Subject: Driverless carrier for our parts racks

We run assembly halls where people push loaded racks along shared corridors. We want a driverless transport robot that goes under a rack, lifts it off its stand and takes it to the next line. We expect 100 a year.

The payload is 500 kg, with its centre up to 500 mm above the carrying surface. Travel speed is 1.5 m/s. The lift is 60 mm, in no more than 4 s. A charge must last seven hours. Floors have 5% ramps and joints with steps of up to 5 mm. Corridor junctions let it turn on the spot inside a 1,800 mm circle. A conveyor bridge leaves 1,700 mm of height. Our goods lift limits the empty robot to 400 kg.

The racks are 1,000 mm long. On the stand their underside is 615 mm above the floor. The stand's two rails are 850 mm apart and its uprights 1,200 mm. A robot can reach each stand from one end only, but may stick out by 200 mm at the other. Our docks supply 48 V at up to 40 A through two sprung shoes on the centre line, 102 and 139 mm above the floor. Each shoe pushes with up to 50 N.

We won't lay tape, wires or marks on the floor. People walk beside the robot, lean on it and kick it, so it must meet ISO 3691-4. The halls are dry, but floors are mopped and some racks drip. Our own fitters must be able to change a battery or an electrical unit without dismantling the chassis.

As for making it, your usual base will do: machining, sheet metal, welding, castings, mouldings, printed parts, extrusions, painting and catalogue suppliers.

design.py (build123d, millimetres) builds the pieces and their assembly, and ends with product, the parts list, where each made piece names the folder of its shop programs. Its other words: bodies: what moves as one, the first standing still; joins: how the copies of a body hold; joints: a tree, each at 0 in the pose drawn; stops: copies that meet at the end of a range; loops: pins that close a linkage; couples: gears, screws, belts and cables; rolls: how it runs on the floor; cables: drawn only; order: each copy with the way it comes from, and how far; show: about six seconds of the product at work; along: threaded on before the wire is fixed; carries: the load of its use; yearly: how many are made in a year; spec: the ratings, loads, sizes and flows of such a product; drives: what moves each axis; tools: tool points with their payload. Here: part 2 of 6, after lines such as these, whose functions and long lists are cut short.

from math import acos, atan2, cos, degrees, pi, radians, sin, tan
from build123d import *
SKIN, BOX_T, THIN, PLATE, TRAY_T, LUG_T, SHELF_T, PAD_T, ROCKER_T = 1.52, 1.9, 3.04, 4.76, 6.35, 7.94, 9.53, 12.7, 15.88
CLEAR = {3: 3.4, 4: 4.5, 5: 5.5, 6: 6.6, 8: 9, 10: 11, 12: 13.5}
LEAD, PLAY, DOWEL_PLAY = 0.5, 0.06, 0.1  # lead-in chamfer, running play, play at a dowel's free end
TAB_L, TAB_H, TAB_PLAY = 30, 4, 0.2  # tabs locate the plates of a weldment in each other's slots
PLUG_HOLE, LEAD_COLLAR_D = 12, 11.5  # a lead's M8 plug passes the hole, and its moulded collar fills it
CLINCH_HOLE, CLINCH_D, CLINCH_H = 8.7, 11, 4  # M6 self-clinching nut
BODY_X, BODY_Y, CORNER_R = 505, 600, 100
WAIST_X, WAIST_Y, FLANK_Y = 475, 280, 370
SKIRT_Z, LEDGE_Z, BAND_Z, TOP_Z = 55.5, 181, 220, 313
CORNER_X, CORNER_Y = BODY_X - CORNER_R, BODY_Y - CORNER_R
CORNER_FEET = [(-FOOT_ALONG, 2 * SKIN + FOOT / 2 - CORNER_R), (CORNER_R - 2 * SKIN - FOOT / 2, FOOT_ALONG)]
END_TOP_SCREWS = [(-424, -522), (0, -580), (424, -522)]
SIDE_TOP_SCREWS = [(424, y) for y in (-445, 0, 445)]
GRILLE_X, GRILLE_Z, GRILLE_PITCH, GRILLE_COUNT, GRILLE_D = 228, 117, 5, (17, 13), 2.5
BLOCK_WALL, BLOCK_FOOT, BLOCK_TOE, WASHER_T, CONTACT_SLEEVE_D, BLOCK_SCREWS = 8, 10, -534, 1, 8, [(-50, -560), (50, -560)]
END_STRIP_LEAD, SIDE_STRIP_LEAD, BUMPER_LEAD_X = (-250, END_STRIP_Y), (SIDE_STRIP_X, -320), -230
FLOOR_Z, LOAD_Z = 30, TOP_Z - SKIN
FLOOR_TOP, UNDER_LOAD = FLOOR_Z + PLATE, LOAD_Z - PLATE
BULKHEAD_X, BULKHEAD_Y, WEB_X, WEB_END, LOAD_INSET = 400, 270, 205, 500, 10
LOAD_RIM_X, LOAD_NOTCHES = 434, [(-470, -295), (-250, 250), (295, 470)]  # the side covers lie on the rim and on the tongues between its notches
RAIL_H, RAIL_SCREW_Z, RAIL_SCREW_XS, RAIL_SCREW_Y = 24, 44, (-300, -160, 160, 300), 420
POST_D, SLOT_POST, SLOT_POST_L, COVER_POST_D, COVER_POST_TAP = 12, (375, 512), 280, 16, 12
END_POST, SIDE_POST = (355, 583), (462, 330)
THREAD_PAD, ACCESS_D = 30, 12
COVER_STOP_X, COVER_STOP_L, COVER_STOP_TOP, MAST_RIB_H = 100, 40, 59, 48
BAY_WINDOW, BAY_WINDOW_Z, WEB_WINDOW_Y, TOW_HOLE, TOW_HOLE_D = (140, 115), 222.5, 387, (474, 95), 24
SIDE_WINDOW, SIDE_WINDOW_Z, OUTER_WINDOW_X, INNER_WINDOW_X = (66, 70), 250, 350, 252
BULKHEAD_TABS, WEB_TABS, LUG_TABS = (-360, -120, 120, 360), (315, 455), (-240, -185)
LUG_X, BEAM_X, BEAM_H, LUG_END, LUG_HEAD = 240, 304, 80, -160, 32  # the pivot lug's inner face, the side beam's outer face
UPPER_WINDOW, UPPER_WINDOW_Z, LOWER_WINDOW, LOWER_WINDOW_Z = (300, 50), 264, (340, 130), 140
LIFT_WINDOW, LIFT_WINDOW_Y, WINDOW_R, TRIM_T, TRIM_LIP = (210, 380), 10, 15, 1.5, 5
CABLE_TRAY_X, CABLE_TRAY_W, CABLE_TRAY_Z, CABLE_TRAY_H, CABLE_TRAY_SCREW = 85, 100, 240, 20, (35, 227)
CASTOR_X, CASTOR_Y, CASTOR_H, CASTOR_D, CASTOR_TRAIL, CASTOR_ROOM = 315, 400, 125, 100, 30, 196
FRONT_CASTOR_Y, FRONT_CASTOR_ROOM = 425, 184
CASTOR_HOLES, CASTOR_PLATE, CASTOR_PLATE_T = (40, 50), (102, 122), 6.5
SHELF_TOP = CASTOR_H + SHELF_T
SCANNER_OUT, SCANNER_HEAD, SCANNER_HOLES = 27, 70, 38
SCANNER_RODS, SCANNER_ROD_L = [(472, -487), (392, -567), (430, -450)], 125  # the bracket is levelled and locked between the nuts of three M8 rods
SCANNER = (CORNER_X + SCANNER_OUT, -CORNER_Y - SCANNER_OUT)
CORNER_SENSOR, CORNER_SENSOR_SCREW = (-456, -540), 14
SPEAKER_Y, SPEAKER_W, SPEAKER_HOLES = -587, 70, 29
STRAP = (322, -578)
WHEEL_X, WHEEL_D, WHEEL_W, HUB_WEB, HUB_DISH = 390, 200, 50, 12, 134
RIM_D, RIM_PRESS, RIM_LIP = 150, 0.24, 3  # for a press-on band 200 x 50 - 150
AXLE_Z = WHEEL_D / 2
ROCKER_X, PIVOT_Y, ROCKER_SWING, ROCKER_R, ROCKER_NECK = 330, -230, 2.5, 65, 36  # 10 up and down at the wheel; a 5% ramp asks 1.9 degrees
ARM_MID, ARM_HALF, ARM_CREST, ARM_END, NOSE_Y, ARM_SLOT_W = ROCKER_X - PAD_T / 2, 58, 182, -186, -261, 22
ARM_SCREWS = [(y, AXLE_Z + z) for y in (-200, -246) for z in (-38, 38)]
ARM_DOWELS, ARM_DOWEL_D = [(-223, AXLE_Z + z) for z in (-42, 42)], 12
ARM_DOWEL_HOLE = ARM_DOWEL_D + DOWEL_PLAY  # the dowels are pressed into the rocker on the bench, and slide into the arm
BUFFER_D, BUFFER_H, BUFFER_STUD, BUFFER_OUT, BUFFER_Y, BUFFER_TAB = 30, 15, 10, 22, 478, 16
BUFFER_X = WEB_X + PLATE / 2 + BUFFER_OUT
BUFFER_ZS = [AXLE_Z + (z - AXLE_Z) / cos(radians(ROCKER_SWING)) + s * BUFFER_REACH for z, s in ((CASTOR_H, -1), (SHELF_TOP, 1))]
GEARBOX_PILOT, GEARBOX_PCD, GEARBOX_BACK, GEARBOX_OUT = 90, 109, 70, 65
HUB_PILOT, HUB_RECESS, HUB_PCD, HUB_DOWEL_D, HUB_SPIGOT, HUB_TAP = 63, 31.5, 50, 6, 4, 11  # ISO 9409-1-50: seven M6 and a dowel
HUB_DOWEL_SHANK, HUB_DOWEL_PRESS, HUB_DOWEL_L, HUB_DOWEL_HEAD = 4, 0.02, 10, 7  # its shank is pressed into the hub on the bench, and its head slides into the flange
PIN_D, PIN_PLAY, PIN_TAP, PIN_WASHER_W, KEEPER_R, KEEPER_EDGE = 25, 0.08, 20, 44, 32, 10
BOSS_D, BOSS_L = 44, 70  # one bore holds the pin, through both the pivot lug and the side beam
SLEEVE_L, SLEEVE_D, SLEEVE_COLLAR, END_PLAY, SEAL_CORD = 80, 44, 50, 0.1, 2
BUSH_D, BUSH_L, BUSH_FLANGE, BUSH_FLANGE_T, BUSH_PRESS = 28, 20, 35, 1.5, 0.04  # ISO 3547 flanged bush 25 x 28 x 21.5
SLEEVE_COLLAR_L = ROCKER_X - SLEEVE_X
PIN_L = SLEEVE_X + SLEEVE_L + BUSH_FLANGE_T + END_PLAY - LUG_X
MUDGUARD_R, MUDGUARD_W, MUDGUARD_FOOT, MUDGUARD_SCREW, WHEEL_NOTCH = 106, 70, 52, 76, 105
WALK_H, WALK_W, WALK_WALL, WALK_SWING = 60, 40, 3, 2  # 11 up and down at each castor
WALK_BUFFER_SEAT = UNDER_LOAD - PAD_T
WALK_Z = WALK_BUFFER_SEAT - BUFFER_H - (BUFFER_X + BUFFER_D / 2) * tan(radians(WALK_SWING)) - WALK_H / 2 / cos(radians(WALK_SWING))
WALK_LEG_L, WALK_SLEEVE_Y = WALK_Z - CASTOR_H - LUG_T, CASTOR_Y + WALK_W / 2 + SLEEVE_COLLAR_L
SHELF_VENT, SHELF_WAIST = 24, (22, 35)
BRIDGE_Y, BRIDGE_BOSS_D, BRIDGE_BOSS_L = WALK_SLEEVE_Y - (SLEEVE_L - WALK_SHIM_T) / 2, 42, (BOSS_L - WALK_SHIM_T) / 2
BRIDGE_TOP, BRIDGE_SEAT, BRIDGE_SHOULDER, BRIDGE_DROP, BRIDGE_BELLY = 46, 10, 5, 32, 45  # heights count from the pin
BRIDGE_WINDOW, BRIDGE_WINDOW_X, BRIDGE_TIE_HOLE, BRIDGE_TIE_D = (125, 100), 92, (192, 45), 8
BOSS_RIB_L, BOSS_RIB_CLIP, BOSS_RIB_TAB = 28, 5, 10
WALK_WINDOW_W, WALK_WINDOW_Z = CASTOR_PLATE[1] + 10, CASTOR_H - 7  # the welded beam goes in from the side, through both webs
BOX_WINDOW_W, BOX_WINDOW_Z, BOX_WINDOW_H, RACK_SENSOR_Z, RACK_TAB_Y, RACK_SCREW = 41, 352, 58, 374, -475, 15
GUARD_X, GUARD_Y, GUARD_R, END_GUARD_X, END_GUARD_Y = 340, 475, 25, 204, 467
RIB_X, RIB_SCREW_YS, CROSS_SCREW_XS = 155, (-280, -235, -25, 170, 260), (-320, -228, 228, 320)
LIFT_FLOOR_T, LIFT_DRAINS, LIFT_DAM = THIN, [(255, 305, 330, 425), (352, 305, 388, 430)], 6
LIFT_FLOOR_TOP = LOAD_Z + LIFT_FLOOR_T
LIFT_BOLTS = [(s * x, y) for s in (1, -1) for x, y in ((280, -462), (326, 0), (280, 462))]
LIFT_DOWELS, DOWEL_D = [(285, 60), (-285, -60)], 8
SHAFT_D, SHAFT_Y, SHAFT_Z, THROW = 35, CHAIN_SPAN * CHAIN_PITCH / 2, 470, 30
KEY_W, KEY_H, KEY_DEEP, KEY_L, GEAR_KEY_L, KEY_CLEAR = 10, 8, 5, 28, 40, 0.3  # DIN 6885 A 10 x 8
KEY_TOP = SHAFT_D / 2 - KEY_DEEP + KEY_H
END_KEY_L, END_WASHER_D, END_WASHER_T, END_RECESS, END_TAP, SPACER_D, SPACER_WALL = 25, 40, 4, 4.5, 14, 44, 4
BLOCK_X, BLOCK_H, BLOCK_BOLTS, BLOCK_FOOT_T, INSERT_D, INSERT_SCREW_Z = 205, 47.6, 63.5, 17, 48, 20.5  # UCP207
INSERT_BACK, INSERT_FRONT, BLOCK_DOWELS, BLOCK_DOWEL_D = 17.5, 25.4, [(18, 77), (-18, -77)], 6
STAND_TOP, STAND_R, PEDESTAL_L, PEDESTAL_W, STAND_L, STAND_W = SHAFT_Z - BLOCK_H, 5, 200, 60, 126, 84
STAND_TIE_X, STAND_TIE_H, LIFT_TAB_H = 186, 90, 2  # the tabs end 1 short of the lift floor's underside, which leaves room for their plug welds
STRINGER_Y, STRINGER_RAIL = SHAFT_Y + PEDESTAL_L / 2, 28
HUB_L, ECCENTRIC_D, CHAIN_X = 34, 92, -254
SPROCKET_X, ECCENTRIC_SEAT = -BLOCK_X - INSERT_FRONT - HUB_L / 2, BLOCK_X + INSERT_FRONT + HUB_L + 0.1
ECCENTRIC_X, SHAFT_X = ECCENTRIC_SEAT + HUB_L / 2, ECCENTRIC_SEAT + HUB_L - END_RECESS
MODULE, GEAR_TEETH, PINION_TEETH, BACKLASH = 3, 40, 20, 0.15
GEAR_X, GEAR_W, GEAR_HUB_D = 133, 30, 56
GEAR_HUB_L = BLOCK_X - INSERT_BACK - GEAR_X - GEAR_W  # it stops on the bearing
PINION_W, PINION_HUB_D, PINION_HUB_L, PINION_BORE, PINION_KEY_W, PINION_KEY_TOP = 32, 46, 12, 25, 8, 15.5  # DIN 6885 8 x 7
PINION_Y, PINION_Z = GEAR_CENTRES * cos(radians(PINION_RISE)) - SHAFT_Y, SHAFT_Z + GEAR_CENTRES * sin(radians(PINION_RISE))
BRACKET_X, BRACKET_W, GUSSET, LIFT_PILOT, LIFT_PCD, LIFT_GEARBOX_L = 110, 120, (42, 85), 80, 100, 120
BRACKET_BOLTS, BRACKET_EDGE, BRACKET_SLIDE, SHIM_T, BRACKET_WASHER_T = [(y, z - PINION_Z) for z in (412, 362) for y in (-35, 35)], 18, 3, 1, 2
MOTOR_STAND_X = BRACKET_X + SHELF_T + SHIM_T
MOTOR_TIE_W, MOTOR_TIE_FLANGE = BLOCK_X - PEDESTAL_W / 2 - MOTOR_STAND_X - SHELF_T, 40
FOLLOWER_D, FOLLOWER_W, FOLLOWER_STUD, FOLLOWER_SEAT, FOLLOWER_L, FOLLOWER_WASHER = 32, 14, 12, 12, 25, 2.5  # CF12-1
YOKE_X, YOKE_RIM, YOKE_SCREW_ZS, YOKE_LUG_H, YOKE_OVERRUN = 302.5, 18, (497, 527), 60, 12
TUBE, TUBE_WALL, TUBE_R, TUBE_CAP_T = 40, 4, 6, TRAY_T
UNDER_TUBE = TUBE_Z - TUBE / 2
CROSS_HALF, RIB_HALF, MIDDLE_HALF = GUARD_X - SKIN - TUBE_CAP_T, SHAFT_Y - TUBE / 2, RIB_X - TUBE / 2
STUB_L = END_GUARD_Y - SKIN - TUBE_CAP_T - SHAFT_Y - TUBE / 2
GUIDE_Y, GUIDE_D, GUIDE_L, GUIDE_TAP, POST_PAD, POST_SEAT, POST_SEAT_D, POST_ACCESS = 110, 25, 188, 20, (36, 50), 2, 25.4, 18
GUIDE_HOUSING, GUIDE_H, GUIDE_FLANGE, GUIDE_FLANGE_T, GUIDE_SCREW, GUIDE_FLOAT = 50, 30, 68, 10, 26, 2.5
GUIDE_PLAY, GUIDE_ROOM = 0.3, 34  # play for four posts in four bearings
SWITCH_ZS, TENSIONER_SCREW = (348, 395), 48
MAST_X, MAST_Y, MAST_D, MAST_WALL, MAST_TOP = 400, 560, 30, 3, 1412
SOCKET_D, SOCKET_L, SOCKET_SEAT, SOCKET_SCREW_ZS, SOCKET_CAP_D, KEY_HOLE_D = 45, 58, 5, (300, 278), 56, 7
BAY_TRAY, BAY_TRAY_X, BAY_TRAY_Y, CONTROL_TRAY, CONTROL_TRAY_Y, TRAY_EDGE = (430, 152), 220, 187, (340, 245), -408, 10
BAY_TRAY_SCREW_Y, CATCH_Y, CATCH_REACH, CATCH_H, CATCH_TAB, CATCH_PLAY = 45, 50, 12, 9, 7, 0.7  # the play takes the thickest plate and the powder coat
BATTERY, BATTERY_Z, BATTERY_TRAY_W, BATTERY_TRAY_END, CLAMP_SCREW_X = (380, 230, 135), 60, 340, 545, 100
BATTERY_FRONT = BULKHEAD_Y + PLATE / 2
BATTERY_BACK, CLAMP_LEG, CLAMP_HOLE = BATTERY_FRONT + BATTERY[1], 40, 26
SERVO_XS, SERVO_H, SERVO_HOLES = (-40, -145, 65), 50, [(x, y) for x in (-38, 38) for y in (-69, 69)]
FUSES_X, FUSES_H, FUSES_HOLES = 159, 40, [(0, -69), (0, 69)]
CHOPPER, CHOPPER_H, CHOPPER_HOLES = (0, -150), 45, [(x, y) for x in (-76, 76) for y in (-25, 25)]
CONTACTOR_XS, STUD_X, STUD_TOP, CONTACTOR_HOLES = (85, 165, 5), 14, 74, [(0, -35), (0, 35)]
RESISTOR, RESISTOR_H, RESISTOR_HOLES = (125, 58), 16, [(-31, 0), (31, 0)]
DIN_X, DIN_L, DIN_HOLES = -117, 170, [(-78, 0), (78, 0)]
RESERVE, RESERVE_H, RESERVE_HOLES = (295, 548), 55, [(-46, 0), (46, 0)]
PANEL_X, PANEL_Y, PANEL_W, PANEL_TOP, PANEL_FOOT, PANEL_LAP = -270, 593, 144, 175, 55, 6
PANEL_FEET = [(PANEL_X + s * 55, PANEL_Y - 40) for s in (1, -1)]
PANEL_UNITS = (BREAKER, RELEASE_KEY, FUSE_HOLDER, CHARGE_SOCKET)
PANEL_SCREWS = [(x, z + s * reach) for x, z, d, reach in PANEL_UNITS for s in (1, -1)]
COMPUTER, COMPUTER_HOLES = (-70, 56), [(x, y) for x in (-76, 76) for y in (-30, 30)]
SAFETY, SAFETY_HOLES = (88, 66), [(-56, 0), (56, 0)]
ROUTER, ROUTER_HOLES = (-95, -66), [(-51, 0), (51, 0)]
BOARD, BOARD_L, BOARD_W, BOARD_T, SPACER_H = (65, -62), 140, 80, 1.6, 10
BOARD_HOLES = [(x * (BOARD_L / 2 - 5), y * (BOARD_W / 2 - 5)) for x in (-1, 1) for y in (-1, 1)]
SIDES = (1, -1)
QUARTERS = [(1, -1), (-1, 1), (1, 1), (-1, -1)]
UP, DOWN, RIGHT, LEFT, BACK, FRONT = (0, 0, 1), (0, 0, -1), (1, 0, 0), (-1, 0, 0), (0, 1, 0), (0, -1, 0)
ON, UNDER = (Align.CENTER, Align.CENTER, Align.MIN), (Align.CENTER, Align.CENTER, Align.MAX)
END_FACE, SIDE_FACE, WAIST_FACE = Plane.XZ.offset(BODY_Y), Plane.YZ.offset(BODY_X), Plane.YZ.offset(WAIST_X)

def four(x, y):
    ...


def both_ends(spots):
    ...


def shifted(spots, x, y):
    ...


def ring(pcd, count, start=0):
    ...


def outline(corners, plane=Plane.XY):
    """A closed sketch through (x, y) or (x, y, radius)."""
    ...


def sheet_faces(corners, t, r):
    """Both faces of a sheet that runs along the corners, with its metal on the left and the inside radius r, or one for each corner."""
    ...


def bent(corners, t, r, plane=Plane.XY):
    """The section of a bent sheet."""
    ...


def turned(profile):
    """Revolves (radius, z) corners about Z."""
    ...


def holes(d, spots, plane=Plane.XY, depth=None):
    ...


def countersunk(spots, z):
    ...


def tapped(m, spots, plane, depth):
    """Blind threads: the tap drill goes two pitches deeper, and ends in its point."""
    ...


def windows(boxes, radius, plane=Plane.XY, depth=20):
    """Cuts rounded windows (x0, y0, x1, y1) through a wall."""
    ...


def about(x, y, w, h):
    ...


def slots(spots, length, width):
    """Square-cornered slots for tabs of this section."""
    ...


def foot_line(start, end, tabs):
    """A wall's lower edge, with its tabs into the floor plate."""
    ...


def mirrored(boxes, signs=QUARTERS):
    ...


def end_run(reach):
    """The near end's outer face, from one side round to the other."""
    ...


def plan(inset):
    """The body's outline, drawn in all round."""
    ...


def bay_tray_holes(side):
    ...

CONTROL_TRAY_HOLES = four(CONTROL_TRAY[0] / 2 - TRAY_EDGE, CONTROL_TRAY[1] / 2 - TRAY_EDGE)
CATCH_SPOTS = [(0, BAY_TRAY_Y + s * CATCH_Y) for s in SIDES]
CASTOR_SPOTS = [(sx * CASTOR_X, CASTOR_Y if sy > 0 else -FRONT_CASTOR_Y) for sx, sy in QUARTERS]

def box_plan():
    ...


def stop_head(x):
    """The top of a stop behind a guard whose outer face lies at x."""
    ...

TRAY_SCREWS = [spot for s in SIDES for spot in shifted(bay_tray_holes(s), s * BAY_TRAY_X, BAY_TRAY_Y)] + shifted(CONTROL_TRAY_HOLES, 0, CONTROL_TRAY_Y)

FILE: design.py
def make_floor_plate():
    trays = [(s * BAY_TRAY_X, BAY_TRAY_Y, BAY_TRAY) for s in SIDES] + [(0, CONTROL_TRAY_Y, CONTROL_TRAY)]  # they close their windows, and cool through them
    with BuildPart() as plate:
        extrude(outline(plan(THIN)), amount=PLATE)
        windows([about(x, y, CASTOR_ROOM, CASTOR_ROOM) for x, y in CASTOR_SPOTS if y > 0], 30)
        holes(FRONT_CASTOR_ROOM, [(x, y) for x, y in CASTOR_SPOTS if y < 0])
        windows([(s * (BEAM_X + 6), -WHEEL_NOTCH, s * (BODY_X + 20), WHEEL_NOTCH) for s in SIDES], 10)  # the wheels come off sideways
        holes(4, [STRAP, *BLOCK_SCREWS, *shifted(CHOPPER_HOLES, *CHOPPER), *shifted(RESERVE_HOLES, *RESERVE), *TRAY_SCREWS])
        holes(8, both_ends(SCANNER_RODS))
        windows([about(x, y, length - 5 * TRAY_EDGE, width - 4 * TRAY_EDGE) for x, y, (length, width) in trays], 15)
        windows([(20 - BATTERY_TRAY_W / 2, BATTERY_FRONT + 25, BATTERY_TRAY_W / 2 - 20, BATTERY_TRAY_END - 25)], 15)  # under the battery tray
        holes(POST_D + TAB_PLAY, four(*SLOT_POST))  # the posts and tabs are plug-welded
        holes(COVER_POST_D + TAB_PLAY, four(*END_POST) + four(*SIDE_POST))
        slots(CATCH_SPOTS, CATCH_TAB, TRAY_T)
        slots(both_ends([(x, BULKHEAD_Y) for x in BULKHEAD_TABS]), TAB_L, PLATE)
        slots([spot for y in WEB_TABS for spot in four(WEB_X, y)], PLATE, TAB_L)
        slots([(s * x, y) for s in SIDES for x in (LUG_X + TRAY_T / 2, BEAM_X - TRAY_T / 2) for y in LUG_TABS], TRAY_T, TAB_L)
        holes(CLEAR[5], [(sx * (CORNER_X + u), sy * (CORNER_Y - v)) for sx, sy in QUARTERS for u, v in CORNER_FEET])
        holes(CLEAR[6], PANEL_FEET)
    return plate.part


def make_load_plate():
    with BuildPart() as plate:
        extrude(outline(plan(LOAD_INSET)), amount=PLATE)
        windows([(-270, LUG_HEAD - BATTERY_FRONT + PLATE, 270, 245), (-175, 295, 175, 480), (-175, -295, 175, -480), *mirrored([(245, 300, 410, 438), (320, 30, 410, 245)])], 15)
        windows([*mirrored([(40, 510, 175, 562)]), *mirrored([(195, 510, 330, 562)], [(s, -1) for s in SIDES])], 15)
        holes(SOCKET_D + 0.4, four(MAST_X, MAST_Y))
        windows([about(x, y + 4 * y / abs(y), ACCESS_D, 20) for x, y in four(*END_POST)], 5)
        windows([(s * LOAD_RIM_X, start, s * (BODY_X + 20), end) for s in SIDES for start, end in LOAD_NOTCHES], WINDOW_R)
        holes(POST_D + TAB_PLAY, four(*SLOT_POST))
        holes(4, both_ends(END_TOP_SCREWS + SIDE_TOP_SCREWS))
        holes(CLEAR[10], LIFT_BOLTS)
        holes(DOWEL_D, LIFT_DOWELS)
        countersunk(both_ends([(CORNER_SENSOR[0], CORNER_SENSOR[1] + s * CORNER_SENSOR_SCREW) for s in SIDES]), PLATE)
    return plate.part


def upright(corners, t):
    extrude(outline(corners), amount=t / 2, both=True)


def bulkhead(window_xs):
    upright([*foot_line(-BULKHEAD_X, BULKHEAD_X, BULKHEAD_TABS), (BULKHEAD_X, UNDER_LOAD), (-BULKHEAD_X, UNDER_LOAD)], PLATE)
    windows([about(0, UPPER_WINDOW_Z, *UPPER_WINDOW), about(0, LOWER_WINDOW_Z, *LOWER_WINDOW),
             *[about(s * x, SIDE_WINDOW_Z, *SIDE_WINDOW) for s in SIDES for x in window_xs]], WINDOW_R)
    holes(4, [(CABLE_TRAY_X + s * CABLE_TRAY_SCREW[0], CABLE_TRAY_SCREW[1]) for s in SIDES])


def make_bulkhead():
    with BuildPart() as wall:
        bulkhead((OUTER_WINDOW_X, INNER_WINDOW_X))
    return wall.part


def make_front_bulkhead():
    """The castor arms pass through it."""
    with BuildPart() as wall:
        bulkhead((OUTER_WINDOW_X,))
        windows([(s * (ARM_MID - ARM_SLOT_W / 2), 0, s * (ARM_MID + ARM_SLOT_W / 2), AXLE_Z + ARM_HALF + 12) for s in SIDES], 5)
    return wall.part


def web_plate():
    upright([*foot_line(BATTERY_FRONT, WEB_END, WEB_TABS), (WEB_END, UNDER_LOAD), (BATTERY_FRONT, UNDER_LOAD)], PLATE)


def make_web():
    """The walking beam swings in its window, and the bridge's end lies in the window's head."""
    seat = WALK_Z + BRIDGE_SEAT - TAB_PLAY
    half = [(WALK_WINDOW_W / 2, WALK_WINDOW_Z, WINDOW_R), (WALK_WINDOW_W / 2, seat), (PIN_L / 2 + TAB_PLAY, seat), (PIN_L / 2 + TAB_PLAY, WALK_Z + BRIDGE_TOP, 2 * THIN)]
    with BuildPart() as web:
        web_plate()
        extrude(outline([(BRIDGE_Y + s * c[0], *c[1:]) for s in SIDES for c in half[::s]]), amount=PLATE, both=True, mode=Mode.SUBTRACT)
        slots([(CASTOR_Y, WALK_BUFFER_SEAT + PAD_T / 2)], BUFFER_TAB, PAD_T)
        holes(TOW_HOLE_D, [TOW_HOLE])  # for a tow hook or a sling
    return web.part


def make_front_web():
    with BuildPart() as web:
        web_plate()
        windows([about(WEB_WINDOW_Y, BAY_WINDOW_Z, *BAY_WINDOW)], WINDOW_R)
        slots([(BUFFER_Y, z - way * (BUFFER_H + PAD_T / 2)) for z, way in zip(BUFFER_ZS, SIDES)], BUFFER_TAB, PAD_T)
    return web.part


def make_buffer_pad():
    """Its tab stands in a web; its origin is the buffer's axis."""
    r, root = BUFFER_D / 2, -BUFFER_OUT
    half = [(root - TAB_H, -BUFFER_TAB / 2), (root, -BUFFER_TAB / 2), (root, -r), (r, -r, r - 1)]
    with BuildPart() as pad:
        extrude(outline(half + [(c[0], -c[1], *c[2:]) for c in half[::-1]]), amount=PAD_T)
        Hole(10 / 2)
    return pad.part


def make_beam_bridge():
    """A channel over the walking beam, which keeps the cables off it too; its origin is the middle of the pin."""
    x, y, shoulder = WEB_X - PLATE / 2, PIN_L / 2, BRIDGE_SEAT - BRIDGE_SHOULDER
    half = [(BRIDGE_BELLY, -BRIDGE_DROP), (x, shoulder), (x, BRIDGE_SEAT), (x + TAB_H, BRIDGE_SEAT), (x + TAB_H, BRIDGE_TOP)]
    with BuildPart() as bridge:
        extrude(bent([(y, -BRIDGE_DROP), (y, BRIDGE_TOP), (-y, BRIDGE_TOP), (-y, -BRIDGE_DROP)], THIN, THIN, Plane.YZ), amount=x + TAB_H, both=True)
        extrude(outline(half + [(-u, z) for u, z in half[::-1]], Plane.XZ), amount=PIN_L, both=True, mode=Mode.INTERSECT)
        windows([about(s * BRIDGE_WINDOW_X, 0, *BRIDGE_WINDOW) for s in SIDES], WINDOW_R, Plane.XY.offset(BRIDGE_TOP))
        holes(BRIDGE_TIE_D, four(*BRIDGE_TIE_HOLE))
        with Locations((0, 0, BRIDGE_TOP)):
            slots([(0, s * (y - THIN - BOSS_RIB_L + BOSS_RIB_TAB / 2)) for s in SIDES], THIN, BOSS_RIB_TAB)
        holes(BRIDGE_BOSS_D + TAB_PLAY, [(0, 0)], Plane.XZ)
        holes(CLINCH_HOLE, [(KEEPER_R, 0)], Plane.XZ.offset(-y), 2 * THIN)
    return bridge.part


def make_boss_rib():
    """It leads the beam's thrust from a boss into the bridge's top; x runs inward from the bridge's cheek, y up from the pin."""
    low, high, tab = BRIDGE_BOSS_D / 2, BRIDGE_TOP - THIN, BOSS_RIB_L - BOSS_RIB_TAB
    with BuildPart() as rib:
        upright([(BOSS_RIB_CLIP, low), (BOSS_RIB_L, low), (BOSS_RIB_L, BRIDGE_TOP), (tab, BRIDGE_TOP), (tab, high),
                 (BOSS_RIB_CLIP, high), (0, high - BOSS_RIB_CLIP), (0, low + BOSS_RIB_CLIP)], THIN)
    return rib.part


LUG_ROOT, BEAM_LOW = PLATE / 2 - BULKHEAD_Y, UNDER_LOAD - BEAM_H

def make_pivot_lug():
    """It holds the pivot boss's inner end, from the floor plate up to the load plate."""
    with BuildPart() as lug:
        upright([*foot_line(LUG_ROOT, LUG_END, LUG_TABS), (LUG_END, AXLE_Z + 25, 25), (LUG_ROOT + LUG_HEAD, UNDER_LOAD), (LUG_ROOT, UNDER_LOAD)], TRAY_T)
        extrude(outline([(LUG_ROOT + 20, 145, 10), (LUG_END - 30, 145, 10), (LUG_ROOT + 20, 275, 5)]), amount=TRAY_T, both=True, mode=Mode.SUBTRACT)
        holes(BOSS_D + TAB_PLAY, [(PIVOT_Y, AXLE_Z)])
        holes(6, [(PIVOT_Y + KEEPER_R, AXLE_Z)])
    return lug.part


def make_side_beam():
    """It stands on the pivot boss, and carries the frame from bulkhead to bulkhead over the drive module."""
    with BuildPart() as beam:
        upright([*foot_line(LUG_ROOT, LUG_END, LUG_TABS), (LUG_END, BEAM_LOW - 70, 40), (LUG_END + 70, BEAM_LOW, 40), (-LUG_ROOT, BEAM_LOW + 25),
                 (-LUG_ROOT, UNDER_LOAD), (LUG_ROOT, UNDER_LOAD)], TRAY_T)
        windows([(LUG_ROOT + 25, 150, LUG_END - 30, UNDER_LOAD - 35)], 15)
        holes(BOSS_D + TAB_PLAY, [(PIVOT_Y, AXLE_Z)])
    return beam.part


def make_thread_pad():
    with BuildPart() as pad:
        with BuildSketch():
            RectangleRounded(THREAD_PAD, THREAD_PAD, 4)
        extrude(amount=PAD_T)
        Hole(10 / 2)
    return pad.part


def make_slot_post():
    with BuildPart() as post:
        Cylinder(POST_D / 2, SLOT_POST_L, align=ON)
    return post.part


def make_cover_post():
    with BuildPart() as post:
        Cylinder(COVER_POST_D / 2, LEDGE_Z - SKIN - FLOOR_Z, align=UNDER)
        tapped(5, [(0, 0)], Plane.XY, COVER_POST_TAP)
    return post.part


def make_tray_catch():
    """The inner edges of the drive tray and the power tray slide under its two jaws, and stop on its stem."""
    stem, jaw = BAY_TRAY_X - BAY_TRAY[0] / 2, TRAY_T + CATCH_PLAY
    tip = stem + CATCH_REACH
    half = [(CATCH_TAB / 2, -TAB_H), (CATCH_TAB / 2, 0), (stem, 0), (stem, jaw), (tip - 4, jaw), (tip, jaw + 2), (tip, jaw + CATCH_H, 3)]
    with BuildPart() as catch:
        upright(half + [(-c[0], *c[1:]) for c in half[::-1]], TRAY_T)
    return catch.part


def make_cover_stop():
    """It stands behind an end cover's lower edge, and takes a kick against it."""
    with BuildPart() as stop:
        Box(COVER_STOP_L, COVER_STOP_TOP - FLOOR_TOP, THIN, align=(Align.CENTER, Align.MIN, Align.MIN))
    return stop.part


CROSS_RIB_WAY = Vector(WEB_X - MAST_X, WEB_END - 12 - MAST_Y).normalized()
LONG_RIB_L = MAST_Y - SOCKET_D / 2 - BATTERY_FRONT
CROSS_RIB_L = (MAST_X - WEB_X - PLATE / 2 + PLATE / 2 * CROSS_RIB_WAY.Y) / -CROSS_RIB_WAY.X - SOCKET_D / 2


def make_mast_rib(length):
    """Two of them take the mast's lever from its socket to the bulkhead and to the web."""
    with BuildPart() as rib:
        upright([(0, 0), (0, -MAST_RIB_H), (length, -MAST_RIB_H / 2), (length, 0)], PLATE)
    return rib.part


def make_long_mast_rib():
    return make_mast_rib(LONG_RIB_L)


def make_cross_mast_rib():
    return make_mast_rib(CROSS_RIB_L)


def make_bumper_rail():
    with BuildPart() as rail:
        extrude(bent(end_run(FLANK_Y + 2), THIN, CORNER_R - THIN, Plane.XY.offset(FLOOR_Z)), amount=RAIL_H)
        holes(CLEAR[5], [(x, RAIL_SCREW_Z) for x in RAIL_SCREW_XS], END_FACE, 5)
        holes(CLEAR[5], [(-RAIL_SCREW_Y, RAIL_SCREW_Z)], Plane.YZ)
        holes(PLUG_HOLE, [(BUMPER_LEAD_X, RAIL_SCREW_Z)], END_FACE, 5)
    return rail.part


SOCKET_BORE = MAST_D + 0.3
SOCKET_INSIDE = [(SOCKET_BORE / 2 + 1, 0), (SOCKET_BORE / 2, -1), (SOCKET_BORE / 2, SOCKET_SEAT - SOCKET_L), (12, SOCKET_SEAT - SOCKET_L), (12, -SOCKET_L)]


def make_mast_socket():
    with BuildPart() as socket:
        turned([(SOCKET_D / 2, 0), (SOCKET_D / 2, -SOCKET_L), *SOCKET_INSIDE[::-1]])
        holes(6, [(0, z - LOAD_Z) for z in SOCKET_SCREW_ZS], Plane.XZ.offset(SOCKET_D / 2), SOCKET_D / 2)
    return socket.part


def make_battery_tray():
    x = BATTERY_TRAY_W / 2
    with BuildPart() as tray:
        section = bent([(x, FLOOR_TOP), (x, BATTERY_Z), (-x, BATTERY_Z), (-x, FLOOR_TOP)], THIN, THIN, Plane.XZ.offset(-BATTERY_TRAY_END))
        extrude(section, amount=BATTERY_TRAY_END - BATTERY_FRONT - 12)
        holes(CLINCH_HOLE, [(s * CLAMP_SCREW_X, BATTERY_BACK + CLAMP_HOLE) for s in SIDES])
    return tray.part


def make_battery_clamp():
    with BuildPart() as clamp:
        extrude(bent([(0, CLAMP_LEG), (0, 0), (CLAMP_LEG, 0)], THIN, THIN, Plane.YZ), amount=CLAMP_SCREW_X + 25, both=True)
        holes(CLEAR[6], [(s * CLAMP_SCREW_X, CLAMP_HOLE) for s in SIDES])
        holes(CLEAR[6], [(s * CLAMP_SCREW_X, CLAMP_HOLE) for s in SIDES], Plane.XZ)
    return clamp.part


def make_speaker_tab():
    x, foot = SPEAKER_W / 2 + 3, FLOOR_TOP - GRILLE_Z
    with BuildPart() as tab:
        extrude(outline([(-x, foot), (x, foot), (x, x, 6), (-x, x, 6)]), amount=THIN)
        holes(SPEAKER_W - 10, [(0, 0)])
        holes(CLEAR[4], four(SPEAKER_HOLES, SPEAKER_HOLES))
    return tab.part


def make_switch_panel():
    """It stands behind a window of the rear cover."""
    face = Plane.XZ.offset(-PANEL_Y)
    with BuildPart() as panel:
        section = bent([(PANEL_Y - PANEL_FOOT, FLOOR_TOP), (PANEL_Y, FLOOR_TOP), (PANEL_Y, PANEL_TOP)], THIN, THIN, Plane.YZ.offset(PANEL_X))
        extrude(section, amount=PANEL_W / 2, both=True)
        for x, z, d, reach in PANEL_UNITS:
            holes(d, [(x, z)], face)
        holes(CLEAR[3], PANEL_SCREWS, face)
        holes(CLINCH_HOLE, PANEL_FEET)
    return panel.part


def make_scanner_bracket():
    (x, y), reach, edge = SCANNER, SCANNER_HOLES + 14, 13
    (side_x, side_y), (end_x, end_y), (tail_x, tail_y) = SCANNER_RODS
    with BuildPart() as bracket:
        extrude(outline([(tail_x - edge, tail_y + edge, 10), (end_x - edge, y - 5, 10), (end_x - edge, end_y - edge, 10), (x, y - reach, 10), (x + reach, y, 10),
                         (side_x + edge, side_y + edge / 2, 10), (tail_x + edge, tail_y + edge, 10)]), amount=PLATE)
        holes(CLEAR[8], SCANNER_RODS)
        holes(CLEAR[4], shifted(ring(2 * SCANNER_HOLES, 4), x, y))
    return bracket.part


def tray(size, screws, threads):
    with BuildSketch() as sketch:
        RectangleRounded(*size, 8)
    extrude(sketch.sketch, amount=TRAY_T)
    holes(CLEAR[4], screws)
    holes(4, threads)


DRIVE_TRAY_THREADS = [spot for x in SERVO_XS for spot in shifted(SERVO_HOLES, x, 0)]
CONTACTOR_THREADS = [spot for x in CONTACTOR_XS for spot in shifted(CONTACTOR_HOLES, x, 0)]
CONTROL_THREADS = shifted(COMPUTER_HOLES, *COMPUTER) + shifted(SAFETY_HOLES, *SAFETY) + shifted(ROUTER_HOLES, *ROUTER)


def make_drive_tray():
    with BuildPart() as plate:
        tray(BAY_TRAY, bay_tray_holes(1), DRIVE_TRAY_THREADS + shifted(FUSES_HOLES, FUSES_X, 0))
    return plate.part


def make_power_tray():
    with BuildPart() as plate:
        tray(BAY_TRAY, bay_tray_holes(-1), CONTACTOR_THREADS + shifted(DIN_HOLES, DIN_X, 0) + shifted(RESISTOR_HOLES, *RESISTOR))
    return plate.part


def make_control_tray():
    with BuildPart() as plate:
        tray(CONTROL_TRAY, CONTROL_TRAY_HOLES, CONTROL_THREADS)
        holes(3, shifted(BOARD_HOLES, *BOARD))
    return plate.part


def make_cable_tray():
    """A bridge between the bulkheads, with holes for cable ties; its origin is the middle of the top."""
    x, y, bend = CABLE_TRAY_W / 2, BULKHEAD_Y - PLATE / 2, 2 * SKIN + 0.5
    with BuildPart() as bridge:
        extrude(bent([(x, -12), (x, 0), (-x, 0), (-x, -12)], SKIN, SKIN, Plane.XZ), amount=y - bend, both=True)
        extrude(bent([(y, -CABLE_TRAY_H), (y, 0), (-y, 0), (-y, -CABLE_TRAY_H)], SKIN, SKIN, Plane.YZ), amount=x - bend, both=True)
        with GridLocations(24, 110, 4, 5):
            Hole(8 / 2)
        holes(CLEAR[4], [(s * CABLE_TRAY_SCREW[0], CABLE_TRAY_SCREW[1] - CABLE_TRAY_Z) for s in SIDES], Plane.XZ)
    return bridge.part


def make_light_board():
    with BuildPart() as board:
        Box(BOARD_L, BOARD_W, BOARD_T, align=ON)
        holes(3.2, BOARD_HOLES)
    return board.part


# ================================================================ drive modules
def make_rocker():
    """Its origin is the wheel's axis; x runs along the robot."""
    half = [(NOSE_Y, -ARM_HALF, 12), (ARM_END, -ARM_HALF, 20), (ARM_END + 45, -ROCKER_NECK, 40), (-ROCKER_R, -ROCKER_NECK, 15), (-ROCKER_R / 2, -ROCKER_R, 40), (ROCKER_R / 2, -ROCKER_R, 40)]
    with BuildPart() as rocker:
        upright([*half, (MUDGUARD_SCREW + 16, 0, 14), *[(x, -y, r) for x, y, r in half[::-1]]], ROCKER_T)
        holes(GEARBOX_PILOT, [(0, 0)])
        holes(SLEEVE_D, [(PIVOT_Y, 0)])
        chamfer([e for e in rocker.edges().filter_by(GeomType.CIRCLE) if e.is_closed], LEAD)
        holes(CLEAR[6], ring(GEARBOX_PCD, 6, 30))
        holes(CLEAR[10], shifted(ARM_SCREWS, 0, -AXLE_Z))
        holes(ARM_DOWEL_D, shifted(ARM_DOWELS, 0, -AXLE_Z))
        holes(6, [(s * MUDGUARD_SCREW, 0) for s in SIDES])
    return rocker.part


def make_castor_arm():
    """The rocker's front half; it surrounds the pivot sleeve, passes the bulkhead, and rises over the castor."""
    heel, toe = CASTOR_PLATE[1] / 2 - FRONT_CASTOR_Y, -CASTOR_PLATE[1] / 2 - FRONT_CASTOR_Y
    low, high = AXLE_Z - ARM_HALF, AXLE_Z + ARM_HALF
    with BuildPart() as arm:
        upright([(ARM_END, low, 12), (ARM_END, high, 12), (-BATTERY_FRONT, high, 40), (heel, ARM_CREST, 25), (toe + 5, SHELF_TOP + 14, 5), (toe + 5, SHELF_TOP),
                 (heel + 4, SHELF_TOP, 4), (NOSE_Y, low, 20)], PAD_T)
        with Locations((-FRONT_CASTOR_Y, SHELF_TOP - TAB_H / 2)):
            Box(TAB_L, TAB_H, PAD_T)
        holes(SLEEVE_COLLAR + 2, [(PIVOT_Y, AXLE_Z)])
        holes(10, ARM_SCREWS)
        holes(ARM_DOWEL_HOLE, ARM_DOWELS)
    return arm.part


def make_castor_pad():
    """Its ear reaches in between the buffers; the left one is the same plate, turned over."""
    (x, y), r = (size / 2 for size in CASTOR_PLATE), BUFFER_D / 2 + 2
    ear_x, ear_y = BUFFER_X - CASTOR_X - r, FRONT_CASTOR_Y - BUFFER_Y
    with BuildPart() as pad:
        extrude(outline([(x, -y, 10), (x, y, 10), (-x, y, 10), (-x, 20, 20), (ear_x, ear_y + r, 10), (ear_x, ear_y - r, 8), (-x, ear_y - r, 40), (0, -y, 40)]), amount=SHELF_T)
        holes(8, four(*CASTOR_HOLES))
        slots([(ARM_MID - CASTOR_X, 0)], PAD_T, TAB_L)
    return pad.part


def mudguard_line():
    r, foot = MUDGUARD_R + SKIN, MUDGUARD_FOOT - AXLE_Z
    return [(r, foot), (r, r), (-r, r), (-r, foot)]


def make_mudguard():
    with BuildPart() as hood:
        extrude(bent(mudguard_line(), SKIN, WHEEL_D / 2, Plane.XY.offset(SKIN)), amount=MUDGUARD_W)
    return hood.part


def make_mudguard_wall():
    with BuildPart() as wall:
        extrude(outline(sheet_faces(mudguard_line(), SKIN, WHEEL_D / 2)[0]), amount=SKIN)
        holes(GEARBOX_PCD + 14, [(0, 0)])
        holes(CLEAR[6], [(s * MUDGUARD_SCREW, 0) for s in SIDES])
    return wall.part


def bore(d, top, bottom):
    """A through bore with a lead-in at both ends."""
    return [(d / 2 + LEAD, top), (d / 2, top - LEAD), (d / 2, bottom + LEAD), (d / 2 + LEAD, bottom)]


SLEEVE_OUTSIDE = [(SLEEVE_D / 2 - LEAD, SLEEVE_L), ((SLEEVE_D - PLAY) / 2, SLEEVE_L - LEAD), ((SLEEVE_D - PLAY) / 2, SLEEVE_COLLAR_L),
                  (SLEEVE_COLLAR / 2, SLEEVE_COLLAR_L), (SLEEVE_COLLAR / 2, 0)]
BOSS_OUTSIDE = [(BOSS_D / 2 - LEAD, BOSS_L), (BOSS_D / 2, BOSS_L - LEAD), (BOSS_D / 2, 0)]
HUB_FACE = ROCKER_X + GEARBOX_OUT - WHEEL_X
HUB_BACK, HUB_RIM_R = -WHEEL_W / 2 - RIM_LIP, (RIM_D + RIM_PRESS) / 2
HUB_INNER = [(HUB_DISH / 2 + 1, HUB_BACK), (HUB_DISH / 2, HUB_BACK + 1), (HUB_DISH / 2, HUB_FACE - HUB_SPIGOT, 3), (HUB_PILOT / 2 + LEAD, HUB_FACE - HUB_SPIGOT),
             (HUB_PILOT / 2, HUB_FACE - HUB_SPIGOT + LEAD), (HUB_PILOT / 2, HUB_FACE), (HUB_RECESS / 2, HUB_FACE)]
HUB_OUTER = [(HUB_DISH / 2 + 1, WHEEL_W / 2), (HUB_DISH / 2, WHEEL_W / 2 - 1), (HUB_DISH / 2, HUB_FACE + HUB_WEB, 3), (HUB_RECESS / 2, HUB_FACE + HUB_WEB)]
RIM = [(RIM_D / 2 - LEAD, WHEEL_W / 2), (HUB_RIM_R, WHEEL_W / 2 - 2), (HUB_RIM_R, -WHEEL_W / 2), (RIM_D / 2 + RIM_LIP, -WHEEL_W / 2), (RIM_D / 2 + RIM_LIP, HUB_BACK)]
HUB_DOWEL, *HUB_SCREWS = ring(HUB_PCD, 8, 90)


def make_pivot_sleeve():
    with BuildPart() as sleeve:
        turned(SLEEVE_OUTSIDE + bore(BUSH_D, SLEEVE_L, 0)[::-1])
    return sleeve.part


def make_pivot_boss():
    with BuildPart() as boss:
        turned(BOSS_OUTSIDE + bore(PIN_D, BOSS_L, 0)[::-1])
    return boss.part


def make_pivot_bush():
    r = (BUSH_D + BUSH_PRESS) / 2
    with BuildPart() as bush:
        turned([(BUSH_D / 2 - 0.4, BUSH_L), (r, BUSH_L - 1.2), (r, 0), (BUSH_FLANGE / 2, 0), (BUSH_FLANGE / 2, -BUSH_FLANGE_T), *bore(PIN_D, BUSH_L, -BUSH_FLANGE_T)[::-1]])
    return bush.part


def make_pivot_seal():
    """It lies round a bush's flange, and is squeezed in the gap at the sleeve's end."""
    with BuildPart() as seal:
        Torus((BUSH_FLANGE + SEAL_CORD) / 2, SEAL_CORD / 2)
    return seal.part


def make_pivot_pin():
    with BuildPart() as pin:
        Cylinder((PIN_D - PIN_PLAY) / 2, PIN_L, align=ON)
        chamfer(pin.edges().filter_by(GeomType.CIRCLE), 1)
        for end in (Plane.XY.offset(PIN_L), Plane.YX):
            tapped(10, [(0, 0)], end, PIN_TAP)
    return pin.part


def make_pivot_washer():
    """It closes the end of a pin; screwed to the lug or the bridge too, it keeps the pin from turning and sliding."""
    with BuildPart() as washer:
        tail = KEEPER_R + KEEPER_EDGE - PIN_WASHER_W / 2
        block(PIN_WASHER_W + tail, PIN_WASHER_W, 0, TRAY_T, 18, (tail / 2, 0))
        Hole(CLEAR[10] / 2)
        holes(CLEAR[6], [(KEEPER_R, 0)])
    return washer.part


def make_wheel_hub():
    with BuildPart() as hub:
        turned([*HUB_INNER, *HUB_OUTER[::-1], *RIM])
        holes(CLEAR[6], HUB_SCREWS)
        holes(HUB_DOWEL_SHANK, [HUB_DOWEL])
    return hub.part


def make_tyre():
    """Polyurethane, cast on a steel band of 4."""
    half = [(RIM_D / 2, WHEEL_W / 2), (RIM_D / 2 + 4, WHEEL_W / 2), (WHEEL_D / 2 - 0.5, WHEEL_W / 2 - 1.5, 3)]
    with BuildPart() as tyre:
        turned([*half, (WHEEL_D / 2, 0), *[(c[0], -c[1], *c[2:]) for c in half[::-1]]])
    return tyre.part


# ================================================================ walking beam
BRIDGE_BOSS_LEAD = 1  # it leads the seals and the shim in from the side
BRIDGE_BOSS_OUTSIDE = [(BRIDGE_BOSS_D / 2 - BRIDGE_BOSS_LEAD, BRIDGE_BOSS_L), (BRIDGE_BOSS_D / 2, BRIDGE_BOSS_L - BRIDGE_BOSS_LEAD), (BRIDGE_BOSS_D / 2, 0)]


def beam_section(plane):
    with BuildSketch(plane) as section:
        RectangleRounded(WALK_W, WALK_H, TUBE_R)
        RectangleRounded(WALK_W - 2 * WALK_WALL, WALK_H - 2 * WALK_WALL, TUBE_R - WALK_WALL, mode=Mode.SUBTRACT)
    return section.sketch


def make_walking_beam():
    """Its origin lies on the pivot; both ends are mitred to the legs."""
    with BuildPart() as beam:
        extrude(beam_section(Plane.YZ), amount=CASTOR_X + WALK_H, both=True)
        for s in SIDES:
            split(bisect_by=Plane((s * CASTOR_X, 0, 0), z_dir=(-s, 0, 1)))
        holes(SLEEVE_D + TAB_PLAY, [(0, 0)], Plane.XZ)
        chamfer(beam.faces().sort_by(Axis.Y)[-1].inner_wires()[0].edges(), LEAD)
    return beam.part


def make_beam_leg():
    """Its origin is the middle of the mitre."""
    with BuildPart() as leg:
        extrude(beam_section(Plane.YX.offset(WALK_LEG_L)), amount=-WALK_LEG_L - WALK_H)
        split(bisect_by=Plane((0, 0, 0), z_dir=(1, 0, -1)))
    return leg.part


def make_castor_shelf():
    """It carries a rear castor under a leg of the beam, which vents through it."""
    (x, y), (ear, waist) = (size / 2 for size in CASTOR_PLATE), SHELF_WAIST
    half = [(ear, -waist, WINDOW_R), (ear, -y, 6), (x, -y, 10), (x, y, 10), (ear, y, 6), (ear, waist, WINDOW_R)]
    with BuildPart() as shelf:
        extrude(outline(half + [(-u, -v, r) for u, v, r in half]), amount=LUG_T)
        holes(8, four(*CASTOR_HOLES))
        Hole(SHELF_VENT / 2)
    return shelf.part


def make_bridge_boss():
    with BuildPart() as boss:
        turned(BRIDGE_BOSS_OUTSIDE + bore(PIN_D, BRIDGE_BOSS_L, 0)[::-1])
    return boss.part


# ================================================================ lift mechanism
def make_lift_floor():
    with BuildPart() as plate:
        extrude(outline(box_plan()), amount=LIFT_FLOOR_T)
        windows([about(0, LIFT_WINDOW_Y, *LIFT_WINDOW), *mirrored(LIFT_DRAINS)], WINDOW_R)
        slots([spot for s in SIDES for spot in four(RIB_X, GUIDE_Y + s * (STAND_L - PLATE) / 2)], TAB_L, PLATE)  # the tabs are plug-welded shut
        slots([(MOTOR_STAND_X + SHELF_T / 2, PINION_Y)], SHELF_T, TAB_L)
        holes(CLEAR[10], LIFT_BOLTS)
        holes(DOWEL_D + 0.2, LIFT_DOWELS[:1])
        with BuildSketch():  # the second dowel lies in a slot, for the shrinkage of the welds
            with Locations(LIFT_DOWELS[1]):
                SlotOverall(DOWEL_D + 4, DOWEL_D + 0.4, rotation=degrees(atan2(*LIFT_DOWELS[0][::-1])))
        extrude(amount=LIFT_FLOOR_T, mode=Mode.SUBTRACT)
        holes(CLINCH_HOLE, [(CHAIN_X, s * TENSIONER_SCREW) for s in SIDES])
    return plate.part


def stand(length, width):
    """An inverted U on the lift floor; its origin is the middle of the top."""
    y, foot = length / 2, LIFT_FLOOR_TOP - STAND_TOP
    extrude(bent([(y, foot), (y, 0), (-y, 0), (-y, foot)], PLATE, STAND_R, Plane.YZ), amount=width / 2, both=True)


def make_pedestal():
    with BuildPart() as pedestal:
        stand(PEDESTAL_L, PEDESTAL_W)
        holes(CLEAR[12], [(0, s * BLOCK_BOLTS) for s in SIDES])
        holes(BLOCK_DOWEL_D, BLOCK_DOWELS)
    return pedestal.part


def make_stringer():
    """It closes the two pedestals of one side, and holds them apart against the pull of the chain; its ends are the stops behind the side guard's returns."""
    top, inner, arch_y = STAND_TOP - 2, SHAFT_Y - PEDESTAL_L / 2 - 15, TENSIONER_SCREW + 25
    with BuildPart() as stringer:
        half = [*stop_head(GUARD_Y), (STRINGER_Y - 5, top, 8)]
        upright(half + [(-c[0], *c[1:]) for c in half[::-1]], THIN)
        windows([(-arch_y, LOAD_Z - 20, arch_y, top - STRINGER_RAIL), *[(s * (arch_y + 25), LIFT_FLOOR_TOP + 15, s * inner, top - STRINGER_RAIL) for s in SIDES]], 15)
        holes(44, [(sy * SHAFT_Y + k * BLOCK_BOLTS, STAND_TOP - 42) for sy in SIDES for k in (-1, 0, 1)])
    return stringer.part


def make_guide_stand():
    with BuildPart() as guide:
        stand(STAND_L, STAND_W)
        with Locations(*[(0, s * (STAND_L - PLATE) / 2, LIFT_FLOOR_TOP - STAND_TOP) for s in SIDES]):
            Box(TAB_L, PLATE, LIFT_TAB_H, align=UNDER)
        holes(GUIDE_ROOM, [(0, 0)])
        holes(6 + 2 * GUIDE_FLOAT, four(GUIDE_SCREW, GUIDE_SCREW))
        holes(12, [(0, z - STAND_TOP) for z in SWITCH_ZS], Plane.XZ.offset(-STAND_L / 2), 10)  # M12 x 1
    return guide.part


def make_stand_tie():
    """It joins a guide stand to the pedestal beside it, and takes the load's push when the robot brakes."""
    length = SHAFT_Y - PEDESTAL_L / 2 - GUIDE_Y - STAND_L / 2
    with BuildPart() as tie:
        upright([(-length / 2, 0), (length / 2, 0), (length / 2, STAND_TIE_H), (-length / 2, STAND_TIE_H)], THIN)
        holes(50, [(0, STAND_TIE_H / 2)])
    return tie.part


def make_motor_bracket():
    x, foot = BRACKET_W / 2, BRACKET_BOLTS[-1][1] - BRACKET_EDGE
    with BuildPart() as bracket:
        extrude(outline([(-x, foot, 8), (x, foot, 8), (x, x - 3, 25), (-x, x - 3, 25)]), amount=SHELF_T)
        holes(LIFT_PILOT, [(0, 0)])
        chamfer(bracket.faces().sort_by(Axis.Z)[0].inner_wires()[0].edges(), LEAD)
        holes(CLEAR[10], ring(LIFT_PCD, 4, 45))
        with BuildSketch():
            with Locations(*BRACKET_BOLTS):
                SlotCenterToCenter(2 * BRACKET_SLIDE, CLEAR[10])
        extrude(amount=SHELF_T, mode=Mode.SUBTRACT)
    return bracket.part

def make_motor_stand():
    """The motor bracket is screwed to it; the origin of both is the pinion's axis."""
    x, foot, top = BRACKET_W / 2, LIFT_FLOOR_TOP - PINION_Z, BRACKET_BOLTS[0][1] + BRACKET_EDGE
    half = [(TAB_L / 2, foot - LIFT_TAB_H), (TAB_L / 2, foot), (x, foot), (x, top, 8)]
    with BuildPart() as upstand:
        extrude(outline(half + [(-c[0], *c[1:]) for c in half[::-1]]), amount=SHELF_T)
        holes(10, BRACKET_BOLTS)
    return upstand.part


def make_motor_gusset():
    with BuildPart() as gusset:
        upright([(0, 0), (GUSSET[0], 0), (GUSSET[0], 10), (10, GUSSET[1]), (0, GUSSET[1])], PLATE)
    return gusset.part


def make_motor_tie():
    """It continues the nearest pedestal's leg and top to the motor stand; its flange takes the level part of the teeth's force edgewise."""
    corners = [(0, LIFT_FLOOR_TOP - STAND_TOP), (0, 0), (-MOTOR_TIE_FLANGE, 0)]
    with BuildPart() as tie:
        extrude(bent(corners, PLATE, STAND_R, Plane.YZ), amount=MOTOR_TIE_W / 2, both=True)
    return tie.part


def make_sensor_tab():
    foot = LIFT_FLOOR_TOP - RACK_SENSOR_Z
    with BuildPart() as tab:
        extrude(outline([(-15, foot), (15, foot), (15, 22, 3), (-15, 22, 3)]), amount=-THIN)
        holes(CLEAR[3], [(0, s * RACK_SCREW) for s in SIDES])
    return tab.part


GEAR_KEY_X, END_KEY_X, SHAFT_LEAD = GEAR_X + (GEAR_W + GEAR_HUB_L) / 2, ECCENTRIC_X - END_RECESS / 2, 0.4
KEYWAYS = [(END_KEY_X, END_KEY_L), (-END_KEY_X, END_KEY_L), (SPROCKET_X, KEY_L), (GEAR_KEY_X, GEAR_KEY_L)]


def make_lift_shaft():
    with BuildPart() as shaft:
        Cylinder((SHAFT_D - PLAY) / 2, 2 * SHAFT_X, rotation=(0, 90, 0))
        chamfer(shaft.edges().filter_by(GeomType.CIRCLE), SHAFT_LEAD)
        with BuildSketch(Plane.XY.offset(SHAFT_D / 2 - KEY_DEEP)):
            for x, length in KEYWAYS:
                with Locations((x, 0)):
                    SlotOverall(length, KEY_W)
        extrude(amount=KEY_H, mode=Mode.SUBTRACT)
        for s in SIDES:
            tapped(6, [(0, 0)], Plane((s * SHAFT_X, 0, 0), z_dir=(s, 0, 0)), END_TAP)
    return shaft.part


def make_shaft_spacer():
    with BuildPart() as spacer:
        Cylinder(SPACER_D / 2, HUB_L)
        Hole(SPACER_D / 2 - SPACER_WALL)
    return spacer.part


def keyway(width, top, screw, z):
    """A DIN 6885 keyway along +x of a hub, with a set screw's thread over the key."""
    Box(top + KEY_CLEAR, width, 200, align=(Align.MIN, Align.CENTER, Align.CENTER), mode=Mode.SUBTRACT)
    holes(screw, [(0, z)], Plane.YZ.offset(50), 50)


ECCENTRIC_BORE = [((END_WASHER_D + 1) / 2, HUB_L / 2), ((END_WASHER_D + 1) / 2, HUB_L / 2 - END_RECESS), (SHAFT_D / 2, HUB_L / 2 - END_RECESS), *bore(SHAFT_D, 0, -HUB_L / 2)[2:]]


def make_eccentric():
    r, half = ECCENTRIC_D / 2, HUB_L / 2
    with BuildPart() as disc:
        turned([*ECCENTRIC_BORE, (r - LEAD, -half), (r, LEAD - half), (r, half - LEAD), (r - LEAD, half)])
        keyway(KEY_W, KEY_TOP, 8, -END_RECESS / 2)
        holes(FOLLOWER_STUD, [(-THROW, 0)])  # a reamed seat for the stud's shank, then M12 x 1.5
    return disc.part


def involute_teeth(teeth):
    """The section of a spur gear of 20 degrees, with a tooth on +x."""
    pitch_r, angle = MODULE * teeth / 2, radians(20)
    base, tip, root = pitch_r * cos(angle), pitch_r + MODULE, pitch_r - 1.25 * MODULE

    def half_angle(r):
        roll = acos(min(1, base / r))
        return (pi * MODULE / 2 - BACKLASH) / (2 * pitch_r) + tan(angle) - angle - tan(roll) + roll

    def spot(r, a):
        return (r * cos(a), r * sin(a))
    start = max(base, root + 0.35 * MODULE)
    radii, toe = [start + (tip - start) * k / 5 for k in range(6)], half_angle(start) + 0.22 * MODULE / root
    with BuildLine() as tooth:
        for s in SIDES:
            Spline(*[spot(r, s * half_angle(r)) for r in radii])
            ThreePointArc(spot(start, s * half_angle(start)), spot(root + 0.3 * (start - root), s * (0.72 * half_angle(start) + 0.28 * toe)), spot(root, s * toe))
        ThreePointArc(*[spot(tip, k * half_angle(tip)) for k in (-1, 0, 1)])
        ThreePointArc(spot(root, toe), spot(root, pi / teeth), spot(root, 2 * pi / teeth - toe))
    return Face(Wire([edge.rotate(Axis.Z, 360 * k / teeth) for k in range(teeth) for edge in tooth.edges()]))


def spur(teeth, width, hub_d, hub_l, d):
    extrude(involute_teeth(teeth), amount=width, dir=UP)
    turned([(0, width), (hub_d / 2, width), (hub_d / 2, width + hub_l - LEAD), (hub_d / 2 - LEAD, width + hub_l), (0, width + hub_l)])
    revolve(outline([(0, width + hub_l), *bore(d, width + hub_l, 0), (0, 0)], Plane.XZ), Axis.Z, mode=Mode.SUBTRACT)


def make_gear():
    with BuildPart() as gear:
        spur(GEAR_TEETH, GEAR_W, GEAR_HUB_D, GEAR_HUB_L, SHAFT_D)
        keyway(KEY_W, KEY_TOP, 8, GEAR_W + GEAR_HUB_L / 2)
    return gear.part


def make_pinion():
    with BuildPart() as pinion:
        spur(PINION_TEETH, PINION_W, PINION_HUB_D, PINION_HUB_L, PINION_BORE)
        keyway(PINION_KEY_W, PINION_KEY_TOP, 6, PINION_W + PINION_HUB_L / 2)
    return pinion.part


YOKE_SLOT, YOKE_TRACK, YOKE_TOP = FOLLOWER_D + 0.1, YOKE_OVERRUN + THROW + 4, UNDER_TUBE - SHAFT_Z + THROW
TRACK_X = YOKE_TRACK / 2 - YOKE_OVERRUN  # the shafts may run 23 degrees past either dead centre


def make_yoke():
    """Its origin is the cam follower's axis with the deck down; the follower runs out along +x and back."""
    r = FOLLOWER_D / 2 + YOKE_RIM
    with BuildPart() as yoke:
        left, right = -YOKE_OVERRUN - r + 2, THROW + r + 2
        upright([(left, -r, 25), (right, -r, 25), (right, r - 6, 25), (TUBE / 2, YOKE_TOP), (-TUBE / 2, YOKE_TOP), (left, r - 6, 25)], PAD_T)
        with BuildSketch():
            with Locations((TRACK_X, 0)):
                SlotCenterToCenter(YOKE_TRACK, YOKE_SLOT)
        extrude(amount=PAD_T, both=True, mode=Mode.SUBTRACT)
        holes(8, [(0, z - SHAFT_Z + THROW) for z in YOKE_SCREW_ZS])
    return yoke.part


def make_yoke_lug():
    with BuildPart() as lug:
        upright([(-15, UNDER_TUBE), (-15, UNDER_TUBE - YOKE_LUG_H, 8), (15, UNDER_TUBE - YOKE_LUG_H, 8), (15, UNDER_TUBE)], LUG_T)
        holes(CLEAR[8], [(0, z) for z in YOKE_SCREW_ZS])
    return lug.part


def square_tube(length):
    with BuildSketch(Plane.YZ) as section:
        RectangleRounded(TUBE, TUBE, TUBE_R)
        RectangleRounded(TUBE - 2 * TUBE_WALL, TUBE - 2 * TUBE_WALL, TUBE_R - TUBE_WALL, mode=Mode.SUBTRACT)
    extrude(section.sketch, amount=length / 2, both=True)


def make_cross_tube():
    with BuildPart() as tube:
        square_tube(2 * CROSS_HALF)
        holes(4, [(x, 0) for x in CROSS_SCREW_XS], Plane.XY.offset(TUBE / 2), 5)
    return tube.part


def make_rib_tube():
    with BuildPart() as tube:
        square_tube(2 * RIB_HALF)
        holes(4, [(y, 0) for y in RIB_SCREW_YS], Plane.XY.offset(TUBE / 2), 5)
        holes(POST_ACCESS, [(s * GUIDE_Y, 0) for s in SIDES])
    return tube.part


def make_middle_tube():
    with BuildPart() as tube:
        square_tube(2 * MIDDLE_HALF)
    return tube.part


def make_stub_tube():
    with BuildPart() as tube:
        square_tube(STUB_L)
    return tube.part


def make_tube_cap():
    with BuildPart() as cap:
        with BuildSketch():
            RectangleRounded(TUBE - 2, TUBE - 2, TUBE_R)
        extrude(amount=TUBE_CAP_T)
        Hole(5 / 2)
    return cap.part


def make_post_pad():
    with BuildPart() as pad:
        block(*POST_PAD, 0, SHELF_T, 4)
        Hole(CLEAR[10] / 2)
        holes(POST_SEAT_D, [(0, 0)], Plane.YX, POST_SEAT)
    return pad.part


def make_guide_post():
    r = GUIDE_D / 2
    with BuildPart() as post:
        turned([(0, 0), (r - LEAD, 0), (r, -LEAD), (r, 1 - GUIDE_L), (r - 1, -GUIDE_L), (0, -GUIDE_L)])
        tapped(10, [(0, 0)], Plane.XY, GUIDE_TAP)
    return post.part


def make_guide_bearing():
    with BuildPart() as bearing:
        block(GUIDE_FLANGE, GUIDE_FLANGE, 0, GUIDE_FLANGE_T, 8)
        rod(GUIDE_HOUSING, GUIDE_FLANGE_T, GUIDE_H)
        revolve(outline([(0, GUIDE_H), *bore(GUIDE_D + GUIDE_PLAY, GUIDE_H, 0), (0, 0)], Plane.XZ), Axis.Z, mode=Mode.SUBTRACT)
        holes(CLEAR[6], four(GUIDE_SCREW, GUIDE_SCREW))
    return bearing.part


def make_guide_nut_plate():
    """It floats under the stand's top with the bearing, whose four screws it takes."""
    with BuildPart() as plate:
        block(GUIDE_FLANGE + 2, GUIDE_FLANGE + 2, 0, TRAY_T, 8)
        holes(GUIDE_HOUSING, [(0, 0)])
        holes(6, four(GUIDE_SCREW, GUIDE_SCREW))
    return plate.part


# ================================================================ standard parts
CAP_HEAD = {3: (5.5, 2.5), 4: (7, 3), 5: (8.5, 4), 6: (10, 5), 8: (13, 6), 10: (16, 8), 12: (18, 10)}  # ISO 4762: head, key
BUTTON_HEAD = {3: (5.7, 1.65, 2), 4: (7.6, 2.2, 2.5), 5: (9.5, 2.75, 3), 6: (10.5, 3.3, 4)}  # ISO 7380: head, height, key
SUNK_HEAD = {4: (8.96, 2.5), 6: (13.44, 4)}  # ISO 10642: head, key
NUT = {8: (13, 6.8), 12: (18, 10.8)}  # ISO 4032: flats, height
THIN_NUT = (10, 3.2)  # ISO 4035 M6


def hexagon(flats, z):
    with BuildSketch(Plane.XY.offset(z)) as sketch:
        RegularPolygon(flats / 2, 6, major_radius=False)
    return sketch.sketch


def shank(m, length):
    return [(0, -length), (0.4 * m, -length), (m / 2, 0.1 * m - length)]
